We build chip-making tools and need a surface-mount integrated gas system: a panel that shuts off, regulates, filters, purges and routes gases for one process chamber.
It sits in an exhausted indoor gas box.

1. Volume is 300 panels a year. Aim for a works cost under 12,000 euros, with under 15,000 euros of dedicated tooling.
2. There are six inlets at one end: four process gases (including O2 and CF4), nitrogen for purging and for four carrier lines, and a second purge nitrogen. Nine outlets leave at the other end. All use 1/4-inch face-seal glands.
3. Every supply needs a filter and a hand shut-off that closes within one turn. One process gas arrives regulated. The rest need 1 to 6 bar, shifting by at most 2% of any supply change.
4. Remote valves run on 4.5 to 6 bar air through M5 ports and shut when air fails. Process gas must not enter the purge supply.
5. Provide nine places for flow controllers that we fit later: down ports 79.8 mm apart, with two M4 screws 21.8 mm apart across each port.
6. Provide 18 spare places for 1.125-inch C-seal components: 28.5 mm square, four M4 on a 21.8 mm square, ports at the centre and 7.75 mm off it.
7. Gas reaches 9 bar, and lines are pumped to vacuum. Each line passes 30 standard litres a minute.
8. No leak to outside may exceed 1e-9 mbar l/s, and component seals must be testable in place. No lubricant may touch gas.
9. Any component must come out with hand tools, leaving its neighbours in place.
10. Stay within 530 x 480 x 145 mm and 25 kg, caps included. Two people carry it.
11. The box floor has two rows of M5 holes 442 mm apart, at -185, -80, 55 and 175 mm from the middle.
12. The maker is a precision machining and tube-welding shop with a small clean room. Its welder takes 6 x 0.8 mm tube and needs 6 mm of straight end.

## Design

**What the panel must survive**

I design for 10 bar, one above the supply, and for pilot air of 4.2 bar at the actuator, which covers a drop in the hose. The hard cases are:
- an air valve holding shut against 10 bar
- the same valve opening on weak air
- one person briefly holding the whole panel by one handle

**Fitting fourteen lines under the components**

1. **Small blocks carry the gas.** Components joined by gland pairs would need two 25 mm glands between 28.5 mm bases. Thirteen stations would then be about 1,000 mm long, against 530 allowed. One milled bar per line fits, but it is 13 x 30.5 = 396.5 mm long with 26 seal recesses. One scratch scraps it, and so does a changed route. I use separate 316L blocks 15 mm high, most of them bridging two components.

2. **Pitch is 30.5 mm both ways.** This leaves 2 mm between bases. Two slanted 3 mm holes meet as a V in each flow block. The next component's centre port falls between two blocks, so a 10 mm wide tongue carries it across.

3. **Metal C-seals close the ports.** Two 0.6 mm recesses and a 0.076 mm retainer leave 1.276 mm for a seal 1.6 mm high. The faces close on the retainer, so the screws can't over-squeeze it. A groove from each block recess lets test helium in.

4. **The tray is folded 304 sheet, 2.5 mm thick.** A flat 8 mm steel plate, 464 x 430 mm, would weigh 12.6 kg against about 4.7 kg for the tray, and would take the panel to about 28 kg. The raised deck also gives access to the handle screws from below. Eight slots in the feet meet the box's M5 holes.

5. **Two 8 mm rod handles stand across the centre of mass.** With 195 N at mid-span on one, taken as simply supported: 195 x 104 / 4 / 50.3 = 101 MPa, about half the yield of 304. A tipping panel also pulls the feet and deck sideways; that must be worked out before release.

**Shutting gas off without a sliding seal**

6. **Diaphragms close the gas space.** Two domed 0.1 mm discs of 301 spring steel are clamped at the rim. A PEEK button presses them onto a PCTFE seat, and they spring back 0.4 mm. The actuator's O-rings touch only air. All grease behind the diaphragms, on O-rings and stem threads alike, is an oxygen-rated PFPE type.

7. **Two pistons are stacked in a 26 mm housing.** The closing spring gives 195 N shut and 213 N open. Opening needs about 213 + 45 of friction - 10 from the diaphragms = 248 N. At 4.2 bar a single piston would need a 28.7 mm bore. With 2 mm walls that is 32.7 mm, wider than the pitch. Stacked 21 and 22 mm pistons give (318 + 352 - 28) mm² x 0.42 MPa = 270 N at 4.2 bar. Height is available and width isn't.

8. **Air failure shuts the valve.** Gas at 10 bar and the diaphragms push back with an estimated 116 N, so 79 N stays on the seat before O-ring friction.

9. **Hand valves share the air valve's body, seat, diaphragms, button and clamp ring.** An M10 x 1 stem closes in 0.4 turn. If forced, its end face lands on the clamp ring 0.25 mm past shut, which limits the crushing of the seat. One body for 22 valves a panel serves the cost aim.

**Purging up to the shut-off seat**

10. **Each process line has a twin valve.** A separate purge valve on a tee would leave a dead leg. Here the gas leaves the shut-off seat, then passes round the purge seat in the same 316L body.

11. **A check valve sits under each twin valve's purge seat.** It opens at about 0.25 bar (estimate) and keeps process gas out of the header if a purge seat leaks. The welded nitrogen header runs through the block below.

**Holding pressure steady**

12. **The regulator orifice is 1.7 mm and the poppet lifts 0.4 mm.** One nitrogen regulator feeds four carrier lines, which draw 4 x 30 = 120 litres a minute. A 1.5 mm orifice has 1.26 mm² round the poppet stem and would pass about 113 at 9 bar, with a discharge factor of 0.8. At 1.7 mm there are 2.27 - 0.50 = 1.77 mm² round the stem. The gap at the poppet's cone is then the tighter place: π x 1.54 x 0.358 = 1.73 mm², which passes about 1.73 / 1.26 x 113 = 155. With 0.3 mm of lift it would pass only 119. The orifice's 2.27 mm² is 1.8% of the diaphragm's effective area of about 128 mm², which sets the supply effect at no flow. That is within 2%, so all five regulators share these parts.

13. **The range spring gives about 12 to 128 N over four turns.** At 6 bar the load is 0.6 x 128 + 21 = 98 N. The poppet is nickel alloy C-22, because its sealing edge sees fluorinated gas and, during service, moist air.

**Getting one component out**

14. **The 3 mm key passes beside the actuator.** A base screw stands 15.4 mm from the valve axis and the housing radius is 13 mm, so the key clears by about 0.7 mm. The 7 mm screw head can't rise straight, so it lifts, moves 1.7 mm sideways and then comes out. The twin valve's six long screws are captive.

15. **Empty places are closed.** Jumper caps cover the spare places. Welded spools stand where flow controllers will go, so the panel can be leak-tested complete.

**Making 300 a year**

- **Blocks (96 a panel), caps and twin bodies:** milled from 316L bar, drilled and electropolished. This needs no casting tools. Every passage must be straight and open to a port, a valve chamber or a weld end.
- **Valve, regulator and filter bodies:** turned, then milled square at the base. Seat recess and diaphragm ledge are cut in one chucking.
- **Bonnets, stems, poppets and glands:** turned, with thread reliefs and chamfers.
- **Pistons, bulkheads and housings:** turned from 6061-T6 and anodised, with lead-ins for the O-rings.
- **Diaphragms:** blanked and formed from hard strip, with a flat rim for clamping.
- **Tube lines:** 6 x 0.8 mm, butt-welded. Each stub has at least 6 mm of straight end and is cut 0.07 mm long for weld shrinkage.
- **Tray:** laser-cut and folded at a 2.5 mm inside radius. The M3 holes are drilled and tapped in a jig, because they place the blocks.
- **Bought:** C-seals in retainers, O-rings, screws, washers, sintered filter cups and dust caps.

**Order of assembly**

1. Clean the wetted parts. Weld glands, blocks and tubes into lines on a jig, and weld the filters shut.
2. Build the actuators. Drop the long screws into the twin bodies first, since the actuators will trap them. Fit check valves, seats, diaphragms and bonnets, and test each valve.
3. Screw handles, then blocks and welded lines, to the tray.
4. Lay in new seals and screw the components down crosswise.
5. Leak-test, cap and bag.

**Check against the brief**

1. Cost and tooling: not costed. Bar-milled blocks and shared valve parts serve the aim, but a costing against 12,000 and 15,000 euros is due before release.
2. Inlets and outlets: met, six and nine, with 1/4-inch face-seal glands.
3. Filters and hand valves: met, six of each; the valves close in 0.4 turn. Pressure range: met by calculation, 98 N at 6 bar against the spring's 128 N, to be tested. Supply effect: 1.8% at no flow. At 120 litres a minute, a fall from 9 to 8 bar needs 0.036 mm more lift: 0.036 x 40 / 128 = 0.011 MPa, or about 9% once the 1.8% is taken off. That is missed: the nitrogen regulator needs softer springs or a wider diaphragm, unless the buyer means 2% at no flow.
4. Pilot air: M5 ports are met, one on each of 24 actuators. Opening has about 41 N in hand at 4.5 bar and 22 N at 4.2 bar by calculation. O-ring friction is an estimate, so this is to be tested. Shutting on air failure: 195 - 116 - 45 = 34 N is left on the seat by calculation if O-ring friction resists fully, so this is to be tested too. Backflow into the purge supply: to be tested.
5. Controller places: met, nine, with ports 79.8 mm and M4 screws 21.8 mm apart.
6. Spare places: met, with 23 against 18. Three lie under bridge tubes and take only low parts; the other 20 are open above.
7. Pressure: the filter neck, the widest thin wall, sees 1.0 x 8 / 1.25 = 6.4 MPa: met, as 316L yields at about 170 MPa. Diaphragms under pressure and vacuum are to be tested. Flow: to be tested over a whole line. The regulator that feeds the four carrier lines passes about 155 litres a minute at 9 bar by calculation, or 145 into 6 bar, against the 120 they draw; to be tested at 120.
8. Leak rate: to be tested. Test grooves: met, one at each block port. No lubricant in gas: met by keeping grease behind the diaphragms; the check valves' O-rings must go in dry.
9. Removal from above: met where the space above is open. The three caps under bridges have 13 mm of lift and must slide out sideways; to be tested.
10. Size and mass: met, 479 x 430 x 128 mm and 19.9 kg.
11. Box holes: met, with eight 10 x 5.5 mm slots centred on them.
12. Tube and weld ends: 6 mm of straight end is met throughout the tube lines. The glands' ends have a 0.7 mm wall against the tube's 0.8, so that weld is to be tested. Missed on the filters, whose inner stubs are only 4 mm long and whose cap joint is 18.5 mm across: they must turn under a fixed torch instead. Whether the shop has one is still to be asked.

Weak spots that remain:
- The diaphragms see an estimated 650 MPa, with 380 MPa of amplitude. Their life is unproven. A crack on the oxygen line would bring oxygen to the grease behind them and could start a fire. The oxygen-rated grease lowers that risk but doesn't end it, so valves must be cycled at 10 bar to set when diaphragms are replaced.
- The regulator diaphragms flex through the whole 0.4 mm of lift whenever a line is pumped down. Their stress isn't worked out yet, so they must be cycled too.
- Air valve stroke is 0.40 mm, ± 0.06 mm statistically and ± 0.16 mm at worst, so the stop heights need gauging to 0.02 mm.
- The check valves' FKM O-rings touch gas and sit under staked seats, so a worn one means a new twin valve.
- The stainless poppet and check springs are also wetted. Unless 304 is shown to resist the gas and moist air, they must change to nickel alloy.

The cycling of the diaphragms is still to be done, and it holds up release of the model that follows.

design.py (build123d, millimetres) builds the pieces and their assembly, and ends with product, the parts list, where each made piece names the folder of its shop programs. Its other words: bodies: what moves as one, the first standing still; joins: how the copies of a body hold; joints: a tree, each at 0 in the pose drawn; stops: copies that meet at the end of a range; springs: their two ends; order: each copy with the way it comes from, and how far; show: about six seconds of the product at work; stands: false if it is held, hung or bolted down; mounted: what a wall, door or bench holds; yearly: how many are made in a year; spec: the ratings, loads, sizes and flows of such a product; tolerances: datums, sizes and fits that matter, by piece. Part 1 of 2:

FILE: design.py
"""Surface-mount integrated gas system: 14 sticks of 13 stations on a folded tray."""
from collections import defaultdict
from math import radians, sqrt, tan

from build123d import *


PITCH = 30.5
TRAY_L, TRAY_W, DECK, SHEET, BEND_R = 414, 430, 25, 2.5, 2.5
EAR, EAR_DROP = 2, 1.5  # the skirts reach into the open corners, below the bend relief
FOOT, FOOT_R, SLOT_L, SLOT_W, SLOT_X, SLOT_YS = 25, 4, 10, 5.5, 221, (-185, -80, 55, 175)
GRIP_D, GRIP_SPAN, GRIP_H, GRIP_R, GRIP_TAP, GRIP_CORE, WASHER_T = 8, 104, 38, 18, 10, 12.5, 1
GRIPS = [(104, -202, 0), (-73, 92, 90)]  # x, y, turn: the centre of mass lies between them

# Surface mount 1.125 with C-seals: gas enters a component at the centre port and leaves at the side port
BASE, BASE_T, BOLT, PORT, BORE, SEAL_D, SEAL_DEEP = 28.5, 7, 10.9, 7.75, 4.6, 7.4, 0.6
RETAINER_W, RETAINER_T = 28.3, 0.076
MFC_PORTS = 79.8  # MFC down port 80
CLOSE_M3, CLEAR_M3, CLEAR_M4, CLEAR_M5, CORE_M3, CORE_M4, CORE_M5, TAP_DEEP, CORE_DEEP = 3.2, 3.4, 4.5, 5.5, 2.5, 3.3, 4.2, 7, 9.5
POINT = tan(radians(31))  # a drill's point, per mm of radius
PILOT, VEE_D, VEE_Z = 2, 3, 3  # slanted passages, and the height at which they meet
BLOCK_H, BLOCK_CORNER, CAP_CORNER = 15, 0.5, 1.2
MOUNT_D, MOUNT_Y, MOUNT_SINK, MOUNT_DEEP = 3, 6.5, 6, 3.5  # two M3 from above into the deck, which is drilled in a jig
LAND, LEAK_W, LEAK_DEEP = 3.6, 3, 0.4  # from a port to the end of its block, and the leak-test groove there
TONGUE_W, TONGUE_R = 10, 5.5  # carries the centre port across the gap between two blocks
CENTRE = PITCH / 2  # from the middle of a block to a centre port, then to a side port, a controller's port, screws and ends
NEAR, MFC_NEAR, INNER = CENTRE - PORT, (3 * PITCH - MFC_PORTS) / 2, CENTRE - BOLT
END, BACK = NEAR + LAND, 4.25
BOSS_D, BOSS_H, RISER_END = 19, 14, 10

TUBE_D, TUBE_WALL, TUBE_Z, STUB = 6, 0.8, 9.5, 6
SHRINK = 0.07  # each end is cut so much longer than it is drawn; the weld takes that up
CUBE, LEG = 8, PITCH / 2
SHORT_LEG = CUBE / 2 + STUB
TUBE_BORE = TUBE_D - 2 * TUBE_WALL
PAST = 1.5  # a bore runs so far past the one that it meets
SPOOL_Z, SPOOL_T, BRIDGE_Z = 20, 10, 30
STUB_END = CENTRE + BACK + STUB  # from a station to the weld on its end block
TURN_OFF = STUB_END + LEG  # and to the middle of a fitting there
HEADER_X, HEADER_END, PURGE_BOLT = TURN_OFF - 1.5 * PITCH, PITCH - SHORT_LEG, (1.5, 9.5)  # under a twin valve
TUBES = {"Short tube": 3 * PITCH - 2 * STUB_END - 2 * LEG, "Link tube": 2 * PITCH - 2 * LEG,
         "Line tube": 3 * PITCH - 2 * STUB_END, "Spool tube": MFC_PORTS - 2 * LEG, "Cross tube": 3 * PITCH - 2 * LEG,
         "Purge tube": 7 * PITCH - 2 * TURN_OFF - 2 * LEG, "Bridge tube": 5 * PITCH - 2 * SHORT_LEG,
         "Short bridge tube": 2 * PITCH - 2 * SHORT_LEG}
CLAMP_X, CLAMP_T, CLAMP_W, CLAMP_BOLT = 200.4, 6, 23, 7.5

# Along x: a block's two ends, its ports, its pairs of tapped holes (x, y); a weld stub points to -x
FLOW = dict(ends=(-END, END), ports=(-NEAR, CENTRE), bolts=[(-INNER, BOLT), (INNER, BOLT)])
CONTROLLER = dict(FLOW, ports=(-NEAR, MFC_NEAR), bolts=[(-INNER, BOLT), (MFC_NEAR, BOLT)])
RETURN = dict(FLOW, ports=(-MFC_NEAR, CENTRE), bolts=[(-MFC_NEAR, BOLT), (INNER, BOLT)])
PURGE = dict(FLOW, bolts=[PURGE_BOLT], mount=7, header=True)
BLIND = dict(ends=(-BACK, END), ports=(NEAR,), bolts=[(INNER, BOLT)])
WELD = dict(BLIND, stub=BACK + STUB)
INLET = dict(WELD, ports=(CENTRE,))
FEED = dict(ends=(-MFC_NEAR - LAND, BACK), ports=(-MFC_NEAR,), bolts=[(-MFC_NEAR, BOLT)], stub=TURN_OFF - CENTRE - SHORT_LEG)
BLOCKS = {"Flow block": FLOW, "Controller block": CONTROLLER, "Return block": RETURN, "Purge block": PURGE, "Blind block": BLIND,
          "Weld block": WELD, "Inlet block": INLET, "Feed block": FEED}

# Face seal 1/4 gland; it is delivered bare under its cap, and takes the line's split nut
BEAD, BEAD_H, GLAND_HEAD, COLLAR, COLLAR_END, GLAND_NECK = 7.85, 0.4, 11.4, 12.65, 4.8, 8.9
OUTLET_L, INLET_L = 25, 35

# Valve chamber, from the top of a body
BODY_H, NECK_D, NECK_Z, HEAD_D, HEAD_Z, CORNERS_D = 32, 18.5, 17, 23, 21, 39.5
TWIN_H, TWIN_SEAT, NOTCH, NOTCH_R, SEAM, SINK_D, LINK_Z = 25, 20, 7.5, 3.5, 0.3, 7.5, 4
THREAD, THREAD_DEEP, MINOR, RELIEF, AF = 20, 6, 19, 18.5, 22  # M20 x 1; 21 N m put 7 kN on the rim of the diaphragm
LEDGE, FLOOR, CHAMBER_D = -9, -10.5, 16
SEAT_D, SEAT_LAND, SEAT_H, THROAT, TIGHT = 6.5, 5.4, 3.5, 4.4, 0.06
LIP_D, LIP_H, STAKE_DEEP = 5.9, 0.5, 0.22  # a ring punch stakes the floor over the seat
OUTLET_D, OUTLET_X, OUTLET_END, OUTLET_PILOT = 3.5, 5.9, 2.8, 4.5
POCKET_D, GUIDE_D = 5.2, 5.1  # a poppet's pocket under a seat, and its guide
# Two domes under a crowned button: 650 MPa at most and 380 MPa of amplitude at 10 bar; they open against vacuum with 8 N to spare
FOIL, PLIES, DISC_D, DOME, CROWN_R, LIFT = 0.1, 2, 18.9, 0.45, 40, 0.4
RING_H, RING_LAND, RING_ROOM, BUTTON_D, BUTTON_H, PLAY = 4, 17.2, 1.3, 8, 4.15, 0.08
RING_Z = LEDGE + PLIES * FOIL
GAUGED = 0.02  # plus or minus, after coating, on each height that sets a stroke or a stop
DOME_R = CHAMBER_D ** 2 / (8 * DOME) + DOME / 2
DOMED = [(r, sqrt(DOME_R ** 2 - r ** 2) - DOME_R + DOME) for r in (0, CHAMBER_D / 4, CHAMBER_D / 2)]
# Check valve under each purge seat, from the base of a twin body. It opens at 0.25 bar
CHECK_PORT, CHECK_SEAT_Z, CHECK_RING, CHECK_Z, CHECK_LIFT = 3, 3.75, (2, 1), 3.58, 1.2
STOP_D, STOP_T, STOP_BORE = 5.8, 1.5, 2.3
STOP_Z = TWIN_H + LEDGE - SEAT_H - STOP_T
CHECK_WAIST, CHECK_CUP, CHECK_FLOOR, CHECK_HOLE, CHECK_HOLE_Z, CHECK_GUIDE_Z = 4.3, 3, 1.2, 2, 2.5, 3.7  # from its O-ring
CHECK_SPRING = dict(outer=2.8, wire=0.25, coils=8, free=7.2, fitted=STOP_Z - CHECK_Z - CHECK_FLOOR)

# From the foot of a bonnet
BONNET_D, FOOT_THREAD, SHOULDER, STEM_D, STEM_Z, FLAT, FLAT_L = 24, 3.9, 5.5, 6, BUTTON_H - RING_H, 2.5, 7.5
# Air actuator with two pistons. Shut: 195 N of spring against 116 N of diaphragms and gas at 10 bar.
# Open: 270 N of air at 4.2 bar and 10 N of the diaphragms against 213 N of spring and 45 N of friction.
AIR_D, AIR_NECK, AIR_TOP, FLANGE_Z, HOUSING_Z, HOUSING_THREAD, HOUSING_GRIP = 26, 23.4, 46.5, 9.5, 10.5, 24, 15.5  # M24 x 0.75
HOUSING_MINOR, HOUSING_RELIEF, HOUSING_RUN_OUT, LEAD_D, LEAD_L = 23.2, 22.8, 11.8, 6.8, 0.7
PIN_D, PIN_R, PIN_DEEP, VENT_W = 4.2, 7.5, 4.8, 3  # holes for a face pin spanner; vents across the foot and the rim
LOWER_D, LOWER_FLOOR, CYLINDER_D, BULKHEAD_TOP, GUIDE_Z, AIR_PORT_Z = 21, 10.5, 22, 19.9, 38, 41.5
DISC_T, WEAR, NEST_D, NEST, STEM_PLAY, DISC_PLAY = 3.4, 0.4, 6.2, 1, 0.12, 0.2  # plays before hard anodising
LOWER_Z, PISTON_Z = LOWER_FLOOR + WEAR, BULKHEAD_TOP + WEAR
PISTON_TOP = PISTON_Z + DISC_T
STEM_TOP, AIR_HOLE, AIR_HOLE_END, VENT_D, VENT_DEEP, FEED_ZS, VENT_ZS = 40.8, 2.5, 9.3, 1.5, 6, (9.9, 19.5), (HOUSING_GRIP, 27.5)
# O-rings: bore, cord, width and depth of the gland
LARGE_RING, LOWER_RING, SMALL_RING = (19, 1.5, 2, 1.32), (18, 1.5, 2, 1.32), (4.2, 1, 1.3, 0.88)
LOWER_RING_Z, BULKHEAD_RING_Z, PISTON_RING_Z, STEM_RING_ZS = LOWER_Z + DISC_T / 2, 18.3, PISTON_Z + DISC_T / 2, (4, 17.1, 39.5)
CLOSING_D = 16
CLOSING_SPRING = dict(outer=CLOSING_D, wire=2.3, coils=2.5, free=18.7, fitted=GUIDE_Z - PISTON_TOP)  # 44 N/mm
# Hand valve
HAND_HEX, HAND_NECK, HAND_THREAD, HAND_GRIP, HAND_STOP = 11, 21, 10, 11.5, 14.5  # M10 x 1
NOSE_D, NOSE_Z = 3, STEM_Z + 0.1
HANDLE_Z, HANDLE_H, HANDLE_D, HUB_D, SOCKET, SET_Z = 22.5, 14, 18, 14, 9, 4
# Regulator, drawn backed off. Its orifice has 1.8% of the diaphragm's 128 mm2: the outlet shifts by that share of a change in supply
REG_BODY_D, REG_HEX, REG_NECK_D, REG_TOP, REG_BORE, REG_ROOF, REG_THREAD = 21, (16, 24), 19, 42, 15, 32, 8  # M8 x 1
REG_VENT_Z, SPRING_PLATE_T, PLATE_PILOT, DIMPLE_D, DIMPLE_DEEP, DIMPLE_SEAT = 10, 2, 2, 3.3, 2.2, 0.5
ORIFICE, POCKET_DEEP, REG_INLET = 1.7, 13.5, 2.8
REG_FOIL, REG_FLAT, REG_RISE, REG_BEAD, HUB_HEAD, HUB_FREE = 0.06, 9, 0.1, 0.3, 11, 0.2  # the hub rises as the poppet beds in
CONVOLUTED = [(REG_FLAT / 2, REG_RISE), ((REG_FLAT + CHAMBER_D) / 4, REG_RISE / 2 - REG_BEAD), (CHAMBER_D / 2, 0)]
POPPET_LIFT, POPPET_STEM, POPPET_HEAD, POPPET_AF, POPPET_TOP = 0.4, 0.8, 3, 3.6, SEAT_H + REG_RISE
POPPET_GUIDE, POPPET_PILOT = (-6.5, -3.5), 1.5
POPPET_SPRING = dict(outer=4.8, wire=0.8, coils=5, free=8.7, fitted=POCKET_DEEP + POPPET_GUIDE[0])  # 19 N
RANGE_SPRING = dict(outer=14, wire=2.2, coils=5, free=22.2, fitted=21.8)  # 29 N/mm
RANGE_SET = 4  # turns, from 12 to 128 N; the poppet opens at 21 N, and 6.9 bar balance 88 N more
RANGE_TOP = POPPET_LIFT + 2 * SPRING_PLATE_T + RANGE_SPRING["fitted"]
KNOB_Z, KNOB_H, KNOB_D = 34, 27, 23
KNOB_ROOF = REG_TOP + RANGE_SET - KNOB_Z

# All-welded filter, from its base
FILTER_FLOOR, FILTER_HEX, FILTER_ROOF, ELEMENT_Z, ELEMENT_D, ELEMENT_H = 15, (32, 39), 36.5, 19, 11, 16

# One line a stick, front to rear
# Hand valve, Regulator, Jumper cap, Filter, Twin valve (shut-off, purge), Spool in a controller's place, Air valve, Bridge
LAYOUT = ["HRJJF........",
          "HRJJFTTSSSJA.",
          ".....SSSJ..AB",
          "HJJJFTTSSSJAJ",
          ".....SSSJ..AB",
          "HRJJFTTSSSAAJ",
          ".....SSSJ..AB",
          "HRJJFTTSSSAAJ",
          ".....SSSJ..AJ",
          "...........A.",
          "...........A.",
          "...........AB",
          "...........A.",
          "HRJJF..ASSSA."]
BRIDGES = [(2, 4, "Short bridge tube"), (6, 11, "Bridge tube")]
CLAMPED = (1, 13)
TOP = DECK + BLOCK_H
BASE_Z = TOP + RETAINER_T
CORNERS = [(u, v) for u in (-1, 1) for v in (-1, 1)]
# Ports along x and screws (x, y) of a component. The twin valve's second port is blind: it caps the purge block's drilling
SINGLE = dict(ports=(0, PORT), screws=[(u * BOLT, v * BOLT) for u, v in CORNERS])
TWIN = dict(ports=(-CENTRE, -NEAR, CENTRE, CENTRE + PORT),
            screws=[(u * (CENTRE + BOLT), v * BOLT) for u, v in CORNERS] + [(PURGE_BOLT[0], v * PURGE_BOLT[1]) for v in (-1, 1)])
FLANGE = dict(ports=(0,), screws=[(0, -BOLT), (0, BOLT)])
STAND = (Align.CENTER, Align.CENTER, Align.MIN)
CUT = Mode.SUBTRACT


def outline(*points):
    """Half section of a turned piece, from (diameter, z) or (diameter, z, corner radius)."""
    with BuildSketch(Plane.XZ) as half:
        Polygon(*[(p[0] / 2, p[1]) for p in points], align=None)
        for d, z, r in [p for p in points if len(p) == 3]:
            fillet(half.vertices().sort_by_distance((d / 2, z))[0], r)
    return half.sketch.faces()


def ring_seat(d, z, size):
    """Root and flanks of a groove that squeezes an O-ring by 12% in a bore of d."""
    return d - 2 * size[3], z - size[2] / 2, z + size[2] / 2


def ring_groove(d, z, size, play=STEM_PLAY):
    root, low, high = ring_seat(d, z, size)
    return [(d - play, low), (root, low), (root, high), (d - play, high)]


def bonnet_foot():
    """M20 x 1 with its chamfer and relief."""
    return [(RELIEF, 0), (THREAD, 0.75), (THREAD, FOOT_THREAD), (RELIEF, FOOT_THREAD), (RELIEF, SHOULDER)]


def drilled(at, along, d, depth):
    with Locations(Plane(at, z_dir=along)):
        Cylinder(d / 2, depth, align=STAND, mode=CUT)
        with Locations((0, 0, depth)):
            Cone(d / 2, 0, d / 2 * POINT, align=STAND, mode=CUT)


def tapped_m4(at, along):
    drilled(at, along, CORE_M4, CORE_DEEP)
    with Locations(Plane(at, z_dir=along)):
        Cylinder(2, TAP_DEEP, align=STAND, mode=CUT)


def slant(start, end):
    """A slanted hole between two points (x, z): at, along, d, depth."""
    way = Vector(end[0] - start[0], 0, end[1] - start[1])
    return (start[0], 0, start[1]), tuple(way.normalized()), VEE_D, way.length + 0.3


def vee(xs, z=BLOCK_H - SEAL_DEEP, low=VEE_Z):
    """Two slanted holes that meet between two ports."""
    return [slant((x, z), (sum(xs) / 2, low)) for x in xs]


def cap_passage():
    return slant((PORT, SEAL_DEEP), (0, RISER_END))


def outlet_hole(x, top):
    """From the floor of a chamber down to the side port."""
    return (x + OUTLET_X, 0, top), (0, 0, -1), OUTLET_D, top - OUTLET_END


def base_holes(ports, screws):
    """Screw holes and seal recesses of a component."""
    with Locations(*screws):
        Cylinder(CLEAR_M4 / 2, TWIN_H, align=STAND, mode=CUT)
    for x in ports:
        with Locations((x, 0)):
            Cylinder(SEAL_D / 2, SEAL_DEEP, align=STAND, mode=CUT)


def chamber(staked):
    w = SEAT_D - LIP_D
    lip = [(SEAT_D + 2 * w, FLOOR), (SEAT_D + w, FLOOR - STAKE_DEEP), (SEAT_D, FLOOR), (LIP_D, FLOOR), (SEAT_D, FLOOR - LIP_H)]
    with BuildPart(mode=Mode.PRIVATE) as room:
        revolve(outline((0, 0), (THREAD, 0), (THREAD, -THREAD_DEEP), (MINOR, -THREAD_DEEP), (MINOR, LEDGE), (CHAMBER_D, LEDGE),
                        (CHAMBER_D, FLOOR), *(lip if staked else [(SEAT_D, FLOOR)]), (SEAT_D, LEDGE - SEAT_H), (0, LEDGE - SEAT_H)))
    return room.part


def hexagon(z0, z1):
    with PolarLocations(AF, 6), Locations((0, 0, z0)):
        Box(AF, AF, z1 - z0, align=STAND, mode=CUT)


def set_screw_hole(z):
    with Locations(Plane.YZ.shift_origin((0, 0, z))):
        Cylinder(1.5, KNOB_D, align=STAND, mode=CUT)


def sleeve(outer, inner, length):
    with BuildPart() as ring:
        Cylinder(outer / 2, length, align=STAND)
        Hole(inner / 2)
    return ring.part


def coil(outer, wire, coils, free, fitted):
    return sleeve(outer, outer - 2 * wire, fitted)


def block_screws():
    return [p * Pos(kind.get("mount", 0), s * MOUNT_Y) for name, kind in BLOCKS.items() for p in PLACES[name] for s in (-1, 1)]


def clamp_screws():
    return [at(6, row, DECK, CLAMP_X) * Pos(0, s * CLAMP_BOLT) for row in CLAMPED for s in (-1, 1)]


def grip_feet(x, y, turn):
    return [Location((x, y, DECK), turn) * Pos(s * GRIP_SPAN / 2, 0) for s in (-1, 1)]


def deck_holes():
    """Places (x, y) by diameter: tapped for blocks and clamps, plain for the handles."""
    holes = {MOUNT_D: block_screws() + clamp_screws(), CLEAR_M5: [foot for grip in GRIPS for foot in grip_feet(*grip)]}
    return {d: [(p.position.X, p.position.Y) for p in places] for d, places in holes.items()}


def make_tray():
    x, y, outer = TRAY_L / 2, TRAY_W / 2, BEND_R + SHEET
    with BuildPart() as tray:
        with BuildSketch(Plane.XZ) as hat:  # deck, end walls and feet
            Polygon((0, DECK - SHEET), (x - SHEET, DECK - SHEET), (x - SHEET, 0), (x + FOOT, 0), (x + FOOT, SHEET), (x, SHEET),
                    (x, DECK), (0, DECK), align=None)
            for corner, r in [((x, DECK), outer), ((x - SHEET, DECK - SHEET), BEND_R), ((x - SHEET, 0), outer), ((x, SHEET), BEND_R)]:
                fillet(hat.vertices().sort_by_distance(corner)[0], r)
            mirror(about=Plane.YZ)
        extrude(amount=y - outer, both=True)
        tips = tray.edges().filter_by(Axis.Z).group_by(Axis.X)
        fillet(tips[0] + tips[-1], FOOT_R)
        with BuildSketch(Plane.YZ):  # front and rear skirts
            RectangleRounded(TRAY_W, 2 * DECK, outer)
            RectangleRounded(TRAY_W - 2 * SHEET, 2 * (DECK - SHEET), BEND_R, mode=CUT)
            split(bisect_by=Plane((0, SHEET, 0), z_dir=(0, 1, 0)))
        extrude(amount=x - outer, both=True)
        with Locations((0, 0, SHEET)), GridLocations(0, TRAY_W - SHEET, 1, 2):
            Box(2 * (x - outer + EAR), SHEET, DECK - outer - EAR_DROP - SHEET, align=STAND)
        with BuildSketch():
            with Locations(*[(s * SLOT_X, v) for s in (-1, 1) for v in SLOT_YS]):
                SlotOverall(SLOT_L, SLOT_W)
            for size, places in deck_holes().items():
                with Locations(*places):
                    Circle(size / 2)
        extrude(amount=DECK, mode=CUT)
    return tray.part


def make_carrying_handle():
    x = GRIP_SPAN / 2
    with BuildPart() as handle:
        with BuildLine(Plane.XZ):
            FilletPolyline((-x, 0), (-x, GRIP_H), (x, GRIP_H), (x, 0), radius=GRIP_R)
        with BuildSketch(), Locations((-x, 0)):
            Circle(GRIP_D / 2)
        sweep()
        with GridLocations(GRIP_SPAN, 0, 2, 1):
            Cylinder(2.5, GRIP_TAP, align=STAND, mode=CUT)  # M5
        for end in (-x, x):
            drilled((end, 0, 0), (0, 0, 1), CORE_M5, GRIP_CORE)
    return handle.part


def block(ends, ports, bolts, mount=0, stub=None, header=False):
    """Its screws place it within 0.1, or 0.2 if it is part of a welded line; the two seals of a component allow 0.4."""
    with BuildPart() as body:
        with BuildSketch() as plan:
            with Locations((sum(ends) / 2, 0)):
                Rectangle(ends[1] - ends[0], BASE)
            chamfer(plan.vertices(), BLOCK_CORNER)
            if CENTRE in ports:  # the tongue stands on the deck, which the next block's screws hold up under it
                Rectangle(CENTRE + LAND, TONGUE_W, align=(Align.MIN, Align.CENTER))
                fillet(plan.vertices().sort_by_distance((END, 0))[:2], TONGUE_R)
        extrude(amount=BLOCK_H)
        with Locations((mount, -MOUNT_Y, BLOCK_H), (mount, MOUNT_Y, BLOCK_H)):
            CounterBoreHole((CLEAR_M3 if stub or header else CLOSE_M3) / 2, MOUNT_SINK / 2, MOUNT_DEEP)
        for x, y in bolts:
            for side in (-1, 1):
                tapped_m4((x, side * y, BLOCK_H), (0, 0, -1))
        if stub:
            with Locations(Plane((0, 0, TUBE_Z), z_dir=(-1, 0, 0))):
                Cylinder(TUBE_D / 2, stub, align=STAND)
            drilled((-stub, 0, TUBE_Z), (1, 0, 0), TUBE_BORE, stub + ports[0])
        for x in ports:
            with Locations((x, 0, BLOCK_H)):
                Hole(SEAL_D / 2, SEAL_DEEP)
                Box(SEAL_D, LEAK_W, LEAK_DEEP, align=(Align.MIN if x > 0 else Align.MAX, Align.CENTER, Align.MAX), mode=CUT)
            drilled((x, 0, BLOCK_H), (0, 0, -1), BORE, BLOCK_H - TUBE_Z + PILOT if stub else PILOT)
        if header:
            with Locations((HEADER_X, 0, TUBE_Z)):
                with GridLocations(0, HEADER_END + BASE / 2, 1, 2):
                    Cylinder(TUBE_D / 2, HEADER_END - BASE / 2, rotation=(90, 0, 0))
                Cylinder(TUBE_BORE / 2, 2 * HEADER_END, rotation=(90, 0, 0), mode=CUT)
        if len(ports) == 2:
            for hole in vee(ports):
                drilled(*hole)
    return body.part


def make_flow_block():
    return block(**FLOW)


def make_controller_block():
    return block(**CONTROLLER)


def make_return_block():
    return block(**RETURN)


def make_weld_block():
    return block(**WELD)


def make_inlet_block():
    return block(**INLET)


def make_feed_block():
    return block(**FEED)


def make_blind_block():
    return block(**BLIND)


def make_purge_block():
    """The nitrogen header runs through it. The twin valve's two middle screws stand between its two seals."""
    return block(**PURGE)


def make_jumper_cap():
    """Carries the gas across a station that is kept for a sensor."""
    with BuildPart() as cap:
        Box(BASE, BASE, BASE_T, align=STAND)
        chamfer(cap.edges().filter_by(Axis.Z), CAP_CORNER)
        Cylinder(BOSS_D / 2, BOSS_H, align=STAND)
        chamfer(cap.edges().sort_by(Axis.Z)[-1], 1)
        base_holes(**SINGLE)
        drilled((0, 0, 0), (0, 0, 1), BORE, RISER_END + 1)
        drilled((PORT, 0, 0), (0, 0, 1), BORE, PILOT)
        drilled(*cap_passage())
    return cap.part


def make_riser_cap():
    top = BRIDGE_Z - SHORT_LEG
    with BuildPart() as cap:
        add(make_jumper_cap())
        with Locations((0, 0, BOSS_H)):
            Cylinder(TUBE_D / 2, top - BOSS_H, align=STAND)
        drilled((0, 0, top), (0, 0, -1), TUBE_BORE, top - RISER_END)
    return cap.part


def fitting(branch, leg, tee):
    """A weld fitting: its branch runs along +x, its run along +y, or both ways."""
    with BuildPart() as body:
        Box(CUBE, CUBE, CUBE)
        for way, length in [((1, 0, 0), branch), ((0, 1, 0), leg)] + [((0, -1, 0), leg)] * tee:
            with Locations(Plane((0, 0, 0), z_dir=way)):
                Cylinder(TUBE_D / 2, length, align=STAND)
        drilled((0, leg, 0), (0, -1, 0), TUBE_BORE, 2 * leg if tee else leg + PAST)
        drilled((branch, 0, 0), (-1, 0, 0), TUBE_BORE, branch)
    return body.part


def make_elbow():
    return fitting(LEG, LEG, False)


def make_short_elbow():
    return fitting(SHORT_LEG, SHORT_LEG, False)


def make_header_elbow():
    return fitting(SHORT_LEG, LEG, False)


def make_tee():
    return fitting(LEG, LEG, True)


def make_short_tee():
    return fitting(SHORT_LEG, SHORT_LEG, True)


def make_tube(name):
    with BuildPart() as tube:
        with BuildSketch(Plane.YZ):
            Circle(TUBE_D / 2)
            Circle(TUBE_D / 2 - TUBE_WALL, mode=CUT)
        extrude(amount=TUBES[name] / 2, both=True)
    return tube.part


def make_spool_flange():
    with BuildPart() as flange:
        Box(SPOOL_T, BASE, BASE_T, align=STAND)
        Box(SPOOL_T, CUBE, SPOOL_Z + CUBE / 2, align=STAND)
        with Locations(Plane.YZ.shift_origin((0, 0, SPOOL_Z))):
            Cylinder(TUBE_D / 2, LEG, align=STAND)
        base_holes(**FLANGE)
        drilled((0, 0, 0), (0, 0, 1), BORE, SPOOL_Z + PAST)
        drilled((LEG, 0, SPOOL_Z), (-1, 0, 0), TUBE_BORE, LEG)
    return flange.part


def gland(length):
    with BuildPart() as body:
        revolve(outline((BORE, -length), (TUBE_D, -length), (TUBE_D, -16), (GLAND_NECK, -14), (GLAND_NECK, -COLLAR_END),
                        (COLLAR, -COLLAR_END), (COLLAR, -2.5), (GLAND_HEAD, -2), (GLAND_HEAD, -BEAD_H), (BEAD + 1.2, -BEAD_H),
                        (BEAD + 0.4, 0, BEAD_H), (BEAD - 0.4, 0, BEAD_H), (BEAD - 1.2, -BEAD_H), (BORE, -BEAD_H)))
    return body.part


def make_inlet_gland():
    return gland(INLET_L)


def make_outlet_gland():
    return gland(OUTLET_L)


def make_tube_clamp():
    """One of two like halves; they meet, so that their screws can't crush the tube."""
    with BuildPart() as half:
        Box(CLAMP_T, CLAMP_W, TUBE_Z, align=STAND)
        with Locations((0, 0, TUBE_Z)):
            Cylinder(TUBE_D / 2, CLAMP_T, rotation=(0, 90, 0), mode=CUT)
        with GridLocations(0, 2 * CLAMP_BOLT, 1, 2):
            Hole(CLEAR_M3 / 2)
    return half.part


def square_body(neck, *above):
    """A turned body on its square base, with its ports begun."""
    above = above or [(HEAD_D, HEAD_Z), (HEAD_D, BODY_H - 0.5), (HEAD_D - 1, BODY_H), (0, BODY_H)]
    with BuildPart(mode=Mode.PRIVATE) as body:
        revolve(outline((0, 0), (CORNERS_D, 0), (CORNERS_D, BASE_T), (neck, BASE_T, 0.8), (neck, NECK_Z), *above))
        Box(BASE, BASE, BODY_H, align=STAND, mode=Mode.INTERSECT)
        base_holes(**SINGLE)
        drilled((0, 0, 0), (0, 0, 1), BORE, PILOT)
        drilled((PORT, 0, 0), (0, 0, 1), BORE, OUTLET_PILOT)
    return body.part


def make_valve_body(staked=True):
    """Serves air valves and hand valves."""
    with BuildPart() as body:
        add(square_body(NECK_D))
        add(Pos(0, 0, BODY_H) * chamber(staked), mode=CUT)
        Hole(THROAT / 2)
        drilled(*outlet_hole(0, BODY_H))
    return body.part


def make_regulator_body(staked=True):
    with BuildPart() as body:
        add(square_body(REG_BODY_D))
        add(Pos(0, 0, BODY_H) * chamber(staked), mode=CUT)
        with Locations((0, 0, BODY_H + LEDGE - SEAT_H)):
            CounterBoreHole(REG_INLET / 2, POCKET_D / 2, POCKET_DEEP)
        drilled(*outlet_hole(0, BODY_H))
    return body.part


def make_filter_body():
    """The element is butt-welded to its stub, and then the cap to its rim, each while it turns under the torch."""
    with BuildPart() as body:
        add(square_body(NECK_D, (CHAMBER_D, NECK_Z), (CHAMBER_D, FILTER_FLOOR), (TUBE_D, FILTER_FLOOR), (TUBE_D, ELEMENT_Z), (0, ELEMENT_Z)))
        Hole(TUBE_BORE / 2)
        drilled(*outlet_hole(0, NECK_Z))
    return body.part


def twin_passages():
    link = CENTRE - OUTLET_X
    return [*vee((-link, link), TWIN_H + FLOOR, LINK_Z), outlet_hole(CENTRE, TWIN_H + FLOOR)]


def make_twin_body(staked=True):
    """The first seat shuts the process gas off. The gas leaves round the second, which admits purge gas from a check valve."""
    with BuildPart() as body:
        with BuildSketch():
            Rectangle(PITCH + BASE, BASE)
            with GridLocations(0, BASE, 1, 2):
                RegularPolygon(SEAM, 4, mode=CUT)
        extrude(amount=TWIN_H)
        with BuildSketch(Plane.XY.offset(TWIN_SEAT)), GridLocations(PITCH + BASE, BASE, 2, 2):
            RectangleRounded(2 * NOTCH, 2 * NOTCH, NOTCH_R)
        extrude(amount=TWIN_H, mode=CUT)
        base_holes(**TWIN)
        with Locations(*[(x, y, TWIN_SEAT) for x, y in TWIN["screws"][4:]]):
            Cylinder(SINK_D / 2, TWIN_H, align=STAND, mode=CUT)
        drilled((CENTRE + PORT, 0, 0), (0, 0, 1), BORE, OUTLET_PILOT)
        for x, throat in ((-CENTRE, THROAT), (CENTRE, CHECK_PORT)):
            add(Pos(x, 0, TWIN_H) * chamber(staked), mode=CUT)
            drilled((x, 0, 0), (0, 0, 1), BORE, PILOT)
            drilled((x, 0, 0), (0, 0, 1), throat, TWIN_H)
        drilled((CENTRE, 0, TWIN_H), (0, 0, -1), POCKET_D, TWIN_H - CHECK_SEAT_Z)
        drilled((CENTRE, 0, STOP_Z), (0, 0, 1), STOP_D, TWIN_H)
        for start, way, d, depth in twin_passages():
            drilled(Vector(start) - Vector(way) * d, way, d, depth + d)
    return body.part


def make_check_poppet():
    """Its origin is the middle of its O-ring. Gas passes its waist, enters the cross hole and leaves through the cup."""
    (root, cord), nose, top = CHECK_RING, CHECK_PORT - 0.3, STOP_Z - CHECK_Z - CHECK_LIFT
    with BuildPart() as poppet:
        revolve(outline((0, -1.2), (root, -1.2), (nose, -0.8), (nose, -cord / 2), (root, -cord / 2), (root, cord / 2), (CHECK_WAIST, cord / 2),
                        (CHECK_WAIST, CHECK_GUIDE_Z), (GUIDE_D, CHECK_GUIDE_Z + 0.4), (GUIDE_D, top), (CHECK_CUP, top),
                        (CHECK_CUP, CHECK_FLOOR), (0, CHECK_FLOOR)))
        with Locations(Plane.XZ.shift_origin((0, 0, CHECK_HOLE_Z))):
            Hole(CHECK_HOLE / 2)
    return poppet.part


def make_check_spring():
    return coil(**CHECK_SPRING)


def make_check_stop():
    """The purge seat is staked down on it."""
    return sleeve(STOP_D - PLAY, STOP_BORE, STOP_T)


def seat(bore, *nose):
    top = SEAT_H + FLOOR - LEDGE
    edge = [(LIP_D, top), *nose]
    with BuildPart() as ring:
        revolve(outline((bore, 0), (SEAT_D - 0.3, 0), (SEAT_D + TIGHT, 0.3), (SEAT_D + TIGHT, top - LIP_H), *edge, (bore, edge[-1][1])))
    return ring.part


def make_valve_seat():
    return seat(THROAT, (LIP_D, SEAT_H - 0.2), (SEAT_LAND, SEAT_H))


def make_regulator_seat():
    return seat(ORIFICE)


def foil_disc(face, foil, z=0, back=None):
    """A foil with a flat rim, on an arc through three points (r, z); its back follows the face, or is flat at a height."""
    with BuildPart() as part:
        with BuildSketch(Plane.XZ):
            with BuildLine():
                for up in [z] if back else [z, z + foil]:
                    start, middle, end = [(r, h + up) for r, h in face]
                    ThreePointArc(start, middle, end)
                    Line(end, (DISC_D / 2, up))
                    if start[0]:
                        Line((0, start[1]), start)
                Line((DISC_D / 2, z), (DISC_D / 2, back or z + foil))
                Line((0, z + face[0][1]), (0, back or start[1]))
                if back:
                    Line((0, back), (DISC_D / 2, back))
            make_face()
        revolve()
    return part.part


def make_valve_diaphragm():
    """Drawn free, into the button that presses it onto the seat; it springs back to open the valve."""
    return foil_disc(DOMED, FOIL)


def make_regulator_diaphragm():
    """One convolution round a flat middle. It is free of stress as drawn, and follows the hub from stop to stop."""
    return foil_disc(CONVOLUTED, REG_FOIL)


def make_clamp_ring():
    """Its narrow land seals the diaphragm on the body's ledge."""
    with BuildPart() as ring:
        revolve(outline((BUTTON_D, RING_ROOM), (CHAMBER_D - 1, RING_ROOM), (CHAMBER_D, 0), (RING_LAND, 0), (DISC_D, 0.3),
                        (DISC_D, RING_H - 0.2), (DISC_D - 0.4, RING_H), (BUTTON_D, RING_H)))
    return ring.part


def make_button():
    """Its crown first loads the edge of the seat's bore, at z = 0."""
    r, tip = (BUTTON_D - PLAY) / 2, -THROAT ** 2 / (8 * CROWN_R)
    edge = (r, tip + r ** 2 / (2 * CROWN_R))
    with BuildPart() as button:
        with BuildSketch(Plane.XZ):
            with BuildLine():
                TangentArc((0, tip), edge, tangent=(1, 0))
                Polyline(edge, (r, BUTTON_H - 0.3), (r - 0.3, BUTTON_H), (0, BUTTON_H), (0, tip))
            make_face()
        revolve()
    return button.part


def make_actuator_bonnet():
    """Its hollow top is the lower cylinder. Its neck lets a twin valve's screws rise clear of the blocks."""
    with BuildPart() as bonnet:
        revolve(outline((BUTTON_D + 1, 0), *bonnet_foot(), (AIR_NECK, SHOULDER), (AIR_NECK, FLANGE_Z), (AIR_D, FLANGE_Z), (AIR_D, HOUSING_Z),
                        (HOUSING_RELIEF, HOUSING_Z), (HOUSING_RELIEF, HOUSING_RUN_OUT), (HOUSING_THREAD, HOUSING_RUN_OUT),
                        (HOUSING_THREAD, HOUSING_GRIP - 0.5), (HOUSING_RELIEF, HOUSING_GRIP), (LOWER_D + 0.8, HOUSING_GRIP),
                        (LOWER_D, HOUSING_GRIP - 1), (LOWER_D, LOWER_FLOOR), (LEAD_D, LOWER_FLOOR), (STEM_D, LOWER_FLOOR - LEAD_L),
                        (STEM_D, STEM_Z + 1), (BUTTON_D + 1, STEM_Z + 1)))
        with Locations((0, AF, SHOULDER), (0, -AF, SHOULDER)):  # a slotted plate holds these flats while the housing goes on
            Box(AF, AF, FLANGE_Z - SHOULDER, align=STAND, mode=CUT)
        with Locations((0, 0, 0), (0, 0, HOUSING_GRIP - LEAD_L)):
            Box(VENT_W, AIR_D, LEAD_L, align=STAND, mode=CUT)
    return bonnet.part


def make_lower_piston():
    """Pilot air runs down its stem and comes out under each piston."""
    stem, disc, back, top = STEM_D - STEM_PLAY, LOWER_D - DISC_PLAY, LOWER_Z + DISC_T, PISTON_Z + NEST
    with BuildPart() as piston:
        revolve(outline((0, STEM_Z), (stem - 0.6, STEM_Z), (stem, STEM_Z + 0.3), *ring_groove(STEM_D, STEM_RING_ZS[0], SMALL_RING),
                        (stem, LOWER_Z), (disc, LOWER_Z), *ring_groove(LOWER_D, LOWER_RING_Z, LOWER_RING, DISC_PLAY),
                        (disc, back), (stem, back), *ring_groove(STEM_D, STEM_RING_ZS[1], SMALL_RING),
                        (stem, top - 0.3), (stem - 0.6, top), (0, top)))
        drilled((0, 0, top), (0, 0, -1), AIR_HOLE, top - AIR_HOLE_END)
        for z in FEED_ZS:
            drilled((0, STEM_D, z), (0, -1, 0), VENT_D, STEM_D)
    return piston.part


def make_bulkhead():
    """The floor of the upper cylinder; its flange lies on the bonnet's rim, under the step in the housing."""
    flange, spigot, low, top = HOUSING_MINOR - 0.3, CYLINDER_D - DISC_PLAY, HOUSING_GRIP, BULKHEAD_TOP
    with BuildPart() as bulkhead:
        revolve(outline((LEAD_D, low), (flange, low), (flange, low + 1), (spigot, low + 1), *ring_groove(CYLINDER_D, BULKHEAD_RING_Z, LARGE_RING, DISC_PLAY),
                        (spigot, top), (LEAD_D, top), (STEM_D, top - LEAD_L), (STEM_D, low + LEAD_L)))
    return bulkhead.part


def make_upper_piston():
    """Stands on the lower piston's stem, and passes the pilot air on to it."""
    stem, disc, top = STEM_D - STEM_PLAY, CYLINDER_D - DISC_PLAY, STEM_TOP
    with BuildPart() as piston:
        revolve(outline((AIR_HOLE, PISTON_Z + NEST), (NEST_D, PISTON_Z + NEST), (NEST_D, PISTON_Z), (disc, PISTON_Z),
                        *ring_groove(CYLINDER_D, PISTON_RING_Z, LARGE_RING, DISC_PLAY), (disc, PISTON_TOP), (stem, PISTON_TOP),
                        *ring_groove(STEM_D, STEM_RING_ZS[2], SMALL_RING), (stem, top - 0.3), (stem - 0.6, top), (AIR_HOLE, top)))
    return piston.part


def make_actuator_housing():
    """Its thread takes a turn before the spring does, and has locking compound: the actuator goes in and out of a body as a unit."""
    minor, stop = HOUSING_MINOR, PISTON_TOP + LIFT
    with BuildPart() as housing:
        revolve(outline((HOUSING_THREAD, HOUSING_Z), (AIR_D, HOUSING_Z), (AIR_D, AIR_TOP, 2), (5, AIR_TOP), (5, AIR_PORT_Z),
                        (STEM_D, AIR_PORT_Z), (STEM_D, GUIDE_Z + LEAD_L), (LEAD_D, GUIDE_Z), (CLOSING_D + 1, GUIDE_Z),
                        (CLOSING_D + 1, stop), (CYLINDER_D, stop), (CYLINDER_D, HOUSING_GRIP + 1.9), (minor, HOUSING_GRIP + 1),
                        (minor, HOUSING_GRIP), (HOUSING_THREAD, HOUSING_GRIP)))  # M5 pilot port on top
        for z in VENT_ZS:
            drilled((0, AIR_D / 2, z), (0, -1, 0), VENT_D, VENT_DEEP)  # a vent over each piston
        for x in (-PIN_R, PIN_R):
            drilled((x, 0, AIR_TOP), (0, 0, -1), PIN_D, PIN_DEEP)
    return housing.part


def make_closing_spring():
    return coil(**CLOSING_SPRING)


def make_hand_bonnet():
    with BuildPart() as bonnet:
        revolve(outline((HAND_THREAD, 0), *bonnet_foot(), (BONNET_D, SHOULDER), (BONNET_D, HAND_HEX - 1), (AF - 1, HAND_HEX),
                        (17, HAND_HEX + 4), (11, HAND_HEX + 5.5), (11, HAND_NECK - 0.5), (10, HAND_NECK), (STEM_D, HAND_NECK),
                        (STEM_D, HAND_STOP), (HAND_THREAD - 1, HAND_STOP), (HAND_THREAD - 1, HAND_GRIP), (HAND_THREAD, HAND_GRIP)))
        hexagon(SHOULDER, HAND_HEX)
    return bonnet.part


def stem_flat(top):
    with Locations((FLAT + STEM_D / 2, 0, top - FLAT_L)):
        Box(STEM_D, STEM_D, FLAT_L, align=STAND, mode=CUT)


def make_hand_stem():
    """Its nose is too narrow to turn the button. Its end face meets the clamp ring 0.25 past shut, to save seat and diaphragms."""
    shaft, top, core = STEM_D - PLAY, HANDLE_Z + SOCKET, HAND_THREAD - 1.4
    with BuildPart() as stem:
        revolve(outline((0, STEM_Z), (NOSE_D, STEM_Z), (NOSE_D + 1, NOSE_Z), (core, NOSE_Z), (HAND_THREAD, NOSE_Z + 0.7),
                        (HAND_THREAD, HAND_GRIP - 1.7), (core, HAND_GRIP - 1), (core, HAND_STOP - LIFT), (shaft, HAND_STOP - LIFT),
                        (shaft, top - 0.3), (shaft - 0.6, top), (0, top)))
        stem_flat(top)
    return stem.part


def make_valve_handle():
    with BuildPart() as handle:
        revolve(outline((STEM_D, 0), (HUB_D - 1, 0), (HUB_D, 0.5), (HUB_D, 6.5), (HANDLE_D, 8.5), (HANDLE_D, HANDLE_H, 1),
                        (0, HANDLE_H), (0, SOCKET), (STEM_D, SOCKET)))
        set_screw_hole(SET_Z)
    return handle.part


def make_poppet():
    """Its origin is the line on the cone that meets the seat. Gas passes two flats on its guide."""
    (low, high), rim = POPPET_GUIDE, (ORIFICE - POPPET_HEAD) / 4
    pilot = POPPET_SPRING["outer"] - 2 * POPPET_SPRING["wire"] - 0.2
    with BuildPart() as poppet:
        revolve(outline((0, low - POPPET_PILOT), (pilot, low - POPPET_PILOT), (pilot, low), (GUIDE_D, low), (GUIDE_D, high),
                        (POPPET_HEAD, high + 0.5), (POPPET_HEAD, rim), (POPPET_STEM, (ORIFICE - POPPET_STEM) / 4),
                        (POPPET_STEM, POPPET_TOP - 0.1), (POPPET_STEM - 0.2, POPPET_TOP), (0, POPPET_TOP)))
        with GridLocations(2 * POPPET_AF, 0, 2, 1):
            Box(POPPET_AF, GUIDE_D, 2 * POCKET_DEEP, mode=CUT)
    return poppet.part


def make_diaphragm_hub():
    """Lies on the dry side of the diaphragm. If the knob is backed off under pressure, its head meets the clamp ring."""
    guide, back, top = BUTTON_D - PLAY, RING_ROOM - HUB_FREE, RING_H + POPPET_LIFT
    with BuildPart() as hub:
        revolve(outline((0, REG_RISE), (REG_FLAT, REG_RISE), (HUB_HEAD, REG_RISE + 0.1), (HUB_HEAD, back), (guide, back),
                        (guide, top - 0.2), (guide - 0.4, top), (0, top)))
    return hub.part


def make_spring_plate():
    pilot, top = RANGE_SPRING["outer"] - 2 * RANGE_SPRING["wire"] - 0.5, SPRING_PLATE_T + PLATE_PILOT
    with BuildPart() as plate:
        revolve(outline((0, 0), (REG_BORE - 0.8, 0), (REG_BORE - 0.2, 0.3), (REG_BORE - 0.2, SPRING_PLATE_T), (pilot, SPRING_PLATE_T),
                        (pilot, top - 0.5), (pilot - 1, top), (0, top)))
    return plate.part


def make_range_spring():
    return coil(**RANGE_SPRING)


def make_poppet_spring():
    return coil(**POPPET_SPRING)


def make_regulator_bonnet():
    with BuildPart() as bonnet:
        revolve(outline((REG_BORE, 0), *bonnet_foot(), (BONNET_D, SHOULDER), (BONNET_D, REG_HEX[1] - 1), (AF - 1, REG_HEX[1]),
                        (REG_NECK_D, REG_HEX[1]), (REG_NECK_D, REG_TOP - 0.5), (REG_NECK_D - 1, REG_TOP), (REG_THREAD, REG_TOP),
                        (REG_THREAD, REG_ROOF), (REG_BORE, REG_ROOF)))
        hexagon(*REG_HEX)
        drilled((0, BONNET_D / 2, REG_VENT_Z), (0, -1, 0), VENT_D, VENT_DEEP)  # vent
    return bonnet.part


def make_regulator_stem():
    """Its collar meets the bonnet's roof when it is backed off. The set screw pins the knob in a dimple."""
    shaft, collar, shoulder = STEM_D - PLAY, REG_ROOF, KNOB_Z + KNOB_ROOF
    top, core = shoulder + SOCKET - 0.5, REG_THREAD - 1.4
    with BuildPart() as stem:
        revolve(outline((0, RANGE_TOP), (4, RANGE_TOP), (11, RANGE_TOP + 3.5), (11, collar), (core, collar), (core, collar + 2),
                        (REG_THREAD, collar + 2), (REG_THREAD, shoulder - 0.4), (REG_THREAD - 0.8, shoulder), (shaft, shoulder),
                        (shaft, top - 0.3), (shaft - 0.6, top), (0, top)))
        drilled((STEM_D / 2, 0, shoulder + SET_Z), (-1, 0, 0), DIMPLE_D, DIMPLE_DEEP)
    return stem.part


def make_regulator_knob():
    """Its roof meets the bonnet at the highest setting."""
    skirt = REG_NECK_D + 1
    with BuildPart() as knob:
        revolve(outline((skirt, 0), (KNOB_D - 1, 0), (KNOB_D, 0.5), (KNOB_D, KNOB_H - 4.5), (KNOB_D - 1, KNOB_H - 4),
                        (KNOB_D - 1, KNOB_H, 1), (0, KNOB_H), (0, KNOB_ROOF + SOCKET), (STEM_D, KNOB_ROOF + SOCKET),
                        (STEM_D, KNOB_ROOF), (skirt, KNOB_ROOF)))
        set_screw_hole(KNOB_ROOF + SET_Z)
    return knob.part


def make_filter_cap():
    low, top = FILTER_HEX
    with BuildPart() as cap:
        revolve(outline((CHAMBER_D, NECK_Z), (NECK_D, NECK_Z), (NECK_D, NECK_Z + 2), (HEAD_D, HEAD_Z), (HEAD_D, low), (BONNET_D, low + 0.5),
                        (BONNET_D, top - 1), (AF - 1, top), (0, top), (0, FILTER_ROOF), (CHAMBER_D, FILTER_ROOF)))
        hexagon(low, top)
    return cap.part


def make_filter_element():
    """A porous cup, sintered onto a solid weld stub."""
    with BuildPart() as cup:
        revolve(outline((TUBE_BORE, 0), (TUBE_D, 0), (TUBE_D, 4), (ELEMENT_D, 4), (ELEMENT_D, ELEMENT_H), (0, ELEMENT_H),
                        (0, ELEMENT_H - 1), (9, ELEMENT_H - 1), (9, 5), (TUBE_BORE, 5)))
    return cup.part


def retained_seals(length, ports, screws):
    """C-seals as sold, in a foil retainer that the screws locate. They are 1.6 high when free, and drawn squeezed as plain rings"""
    with BuildPart() as seal:
        Box(length, RETAINER_W, RETAINER_T, align=STAND)
        with Locations(*screws):
            Hole(2.2)
        with Locations(*[(x, 0, RETAINER_T / 2) for x in ports]):
            Cylinder(3.6, 2 * SEAL_DEEP + RETAINER_T)
            Hole(2.35)
    return seal.part


def make_port_seal():
    return retained_seals(RETAINER_W, **SINGLE)


def make_twin_seal():
    return retained_seals(PITCH + RETAINER_W, **TWIN)


def make_flange_seal():
    return retained_seals(SPOOL_T, **FLANGE)


def make_dust_cap():
    with BuildPart() as cap:
        revolve(outline((0, 0), (COLLAR, 0), (COLLAR, -COLLAR_END), (COLLAR - 0.7, -COLLAR_END), (COLLAR, -6.5), (13.6, -6.5),
                        (13.8, -2), (14.2, -2), (14.2, 0.8, 0.8), (0, 0.8)))
    return cap.part


def make_o_ring(bore, cord):
    with BuildPart() as ring:
        Torus((bore + cord) / 2, cord / 2)
    return ring.part


def make_screw(d, length):
    head, key = {3: (5.5, 2.5), 4: (7, 3), 5: (8.5, 4)}[d]  # ISO 4762
    with BuildPart() as screw:
        revolve(outline((0, -length), (d, -length), (d, 0), (head, 0), (head, 0.9 * d), (0.9 * head, d), (0, d)))
        with BuildSketch(Plane.XY.offset(d)):
            RegularPolygon(key / 2, 6, major_radius=False)
        extrude(amount=-0.55 * d, mode=CUT)
    return screw.part


def make_set_screw(length):
    with BuildPart() as screw:
        Cylinder(1.5, length, align=(Align.CENTER, Align.CENTER, Align.MAX))
        chamfer(screw.edges().sort_by(Axis.Z)[0], 0.36)
        with BuildSketch():
            RegularPolygon(0.75, 6, major_radius=False)
        extrude(amount=-1.5, mode=CUT)
    return screw.part


def make_washer():
    return sleeve(10, 5.3, WASHER_T)


# Places of the copies, and what joins, moves and stops them
PLACES = defaultdict(list)
bodies, joins, joints, stops, springs = {"frame": []}, [], [], [], []
bench, blocks, seals, components, screws = [], [], [], [], []
UP, DOWN = (0, 0, 1), (0, 0, -1)
OVER, ALONG_X = Rot(180, 0, 0), Rot(0, 90, 0)
ENDS = {**{name: [(-kind["stub"], 0, TUBE_Z)] for name, kind in BLOCKS.items() if "stub" in kind},
        "Purge block": [(HEADER_X, s * HEADER_END, TUBE_Z) for s in (-1, 1)], "Spool flange": [(LEG, 0, SPOOL_Z)],
        "Riser cap": [(0, 0, BRIDGE_Z - SHORT_LEG)], "Inlet gland": [(0, 0, -INLET_L)], "Outlet gland": [(0, 0, -OUTLET_L)],
        "Elbow": [(LEG, 0), (0, LEG)], "Short elbow": [(SHORT_LEG, 0), (0, SHORT_LEG)], "Header elbow": [(SHORT_LEG, 0), (0, LEG)],
        "Tee": [(LEG, 0), (0, LEG), (0, -LEG)], "Short tee": [(SHORT_LEG, 0), (0, SHORT_LEG), (0, -SHORT_LEG)],
        **{name: [(-length / 2, 0), (length / 2, 0)] for name, length in TUBES.items()}}


def at(station, row, z=DECK + TUBE_Z, dx=0, turn=0):
    return Location(((station - 6) * PITCH + dx, (row - 6.5) * PITCH, z), (0, 0, turn))


def spot(*where):
    return tuple(at(*where).position)


def put(piece, place, z=0):
    PLACES[piece].append(place * Pos(0, 0, z))
    return f"{piece}-{len(PLACES[piece])}"


def step(*names, way=UP, travel=60):
    return {"put": list(names), "from": way, "travel": travel}


def group(first, *steps):
    """A unit that is built on the bench."""
    bench.append({"group": first + " unit", "steps": [{"put": [first]}, *steps]})
    return f"@{first} unit"


def welded(*pieces):
    """A line of orbital butt welds, tacked with its blocks screwed to a jig: each piece meets an open end of those before it."""
    ends, steps = [], []
    for piece, place in pieces:
        name = put(piece, place)
        own = [((place * Pos(end)).position, name) for end in ENDS[piece]]
        for point, other in [(p, other) for p, other in ends for q, _ in own if (p - q).length < 0.01]:
            way = place.position - point
            way = Vector(way.X, way.Y) if abs(way.X) + abs(way.Y) > 1 else way
            joins.append([name, other, "weld"])
            steps.append(step(name, way=tuple(round(v) for v in way.normalized()), travel=10))
        ends += own
    return group(ends[0][1], *steps)


def end_block(station, row, side=1):
    return "Weld block" if side > 0 else "Inlet block", at(station + side / 2, row, DECK, turn=90 + 90 * side)


def bolt_down(place):
    seals.append(put("Port seal", place, -RETAINER_T))
    screws.append([put("Base screw", place * Pos(hole), BASE_T) for hole in SINGLE["screws"]])


def moving(name, members, place, ends, limits, **more):
    bodies[name] = members
    joints.append({"name": name, "on": "frame", "moves": name, "at": tuple(place.position), "axis": UP, "range": ends, **more})
    stops.extend({"joint": name, "at": end, "between": pair} for end, pair in zip(ends, limits))


def sprung(spring, place, first, start, second, end):
    springs.append({"copy": spring, "from": [first, tuple(place.position + start)], "to": [second, tuple(place.position + end)]})


def valve_trim(body, top, name):
    ring, plies = put("Valve seat", top, LEDGE - SEAT_H), [put("Valve diaphragm", top, LEDGE + n * FOIL) for n in range(PLIES)]
    clamp, button = put("Clamp ring", top, RING_Z), put("Button", top, RING_Z)
    joins.append([ring, body, "stake"])
    for n, ply in enumerate(plies):
        sprung(ply, top, "frame", (CHAMBER_D / 2, 0, LEDGE + n * FOIL), name, (0, 0, LEDGE + n * FOIL + DOME))
    return [ring, *plies, clamp, button], [button, plies[-1]], top * Pos(0, 0, RING_Z + RING_H)

def air_valve(body, top, name):
    trim, shut, foot = valve_trim(body, top, name)
    bonnet, lower, bulkhead, upper, housing = [put(piece, foot) for piece in ACTUATOR]
    spring, lower_rim = put("Closing spring", foot, PISTON_TOP), put("Lower O-ring", foot, LOWER_RING_Z)
    fixed, rim = [put("Upper O-ring", foot, z) for z in (BULKHEAD_RING_Z, PISTON_RING_Z)]
    low, middle, high = [put("Stem O-ring", foot, z) for z in STEM_RING_ZS]
    moving(name, [lower, upper, trim[-1], lower_rim, rim, low, middle, high], foot, [0, LIFT], [shut, [upper, housing]], type="slide")
    sprung(spring, foot, name, (0, 0, PISTON_TOP), "frame", (0, 0, GUIDE_Z))
    stack = (group(lower, step(lower_rim), step(middle), step(low, way=DOWN)), group(bulkhead, step(fixed)), group(upper, step(rim), step(high)))
    return [step(n) for n in (*trim, group(bonnet, *map(step, (*stack, spring, housing))))]
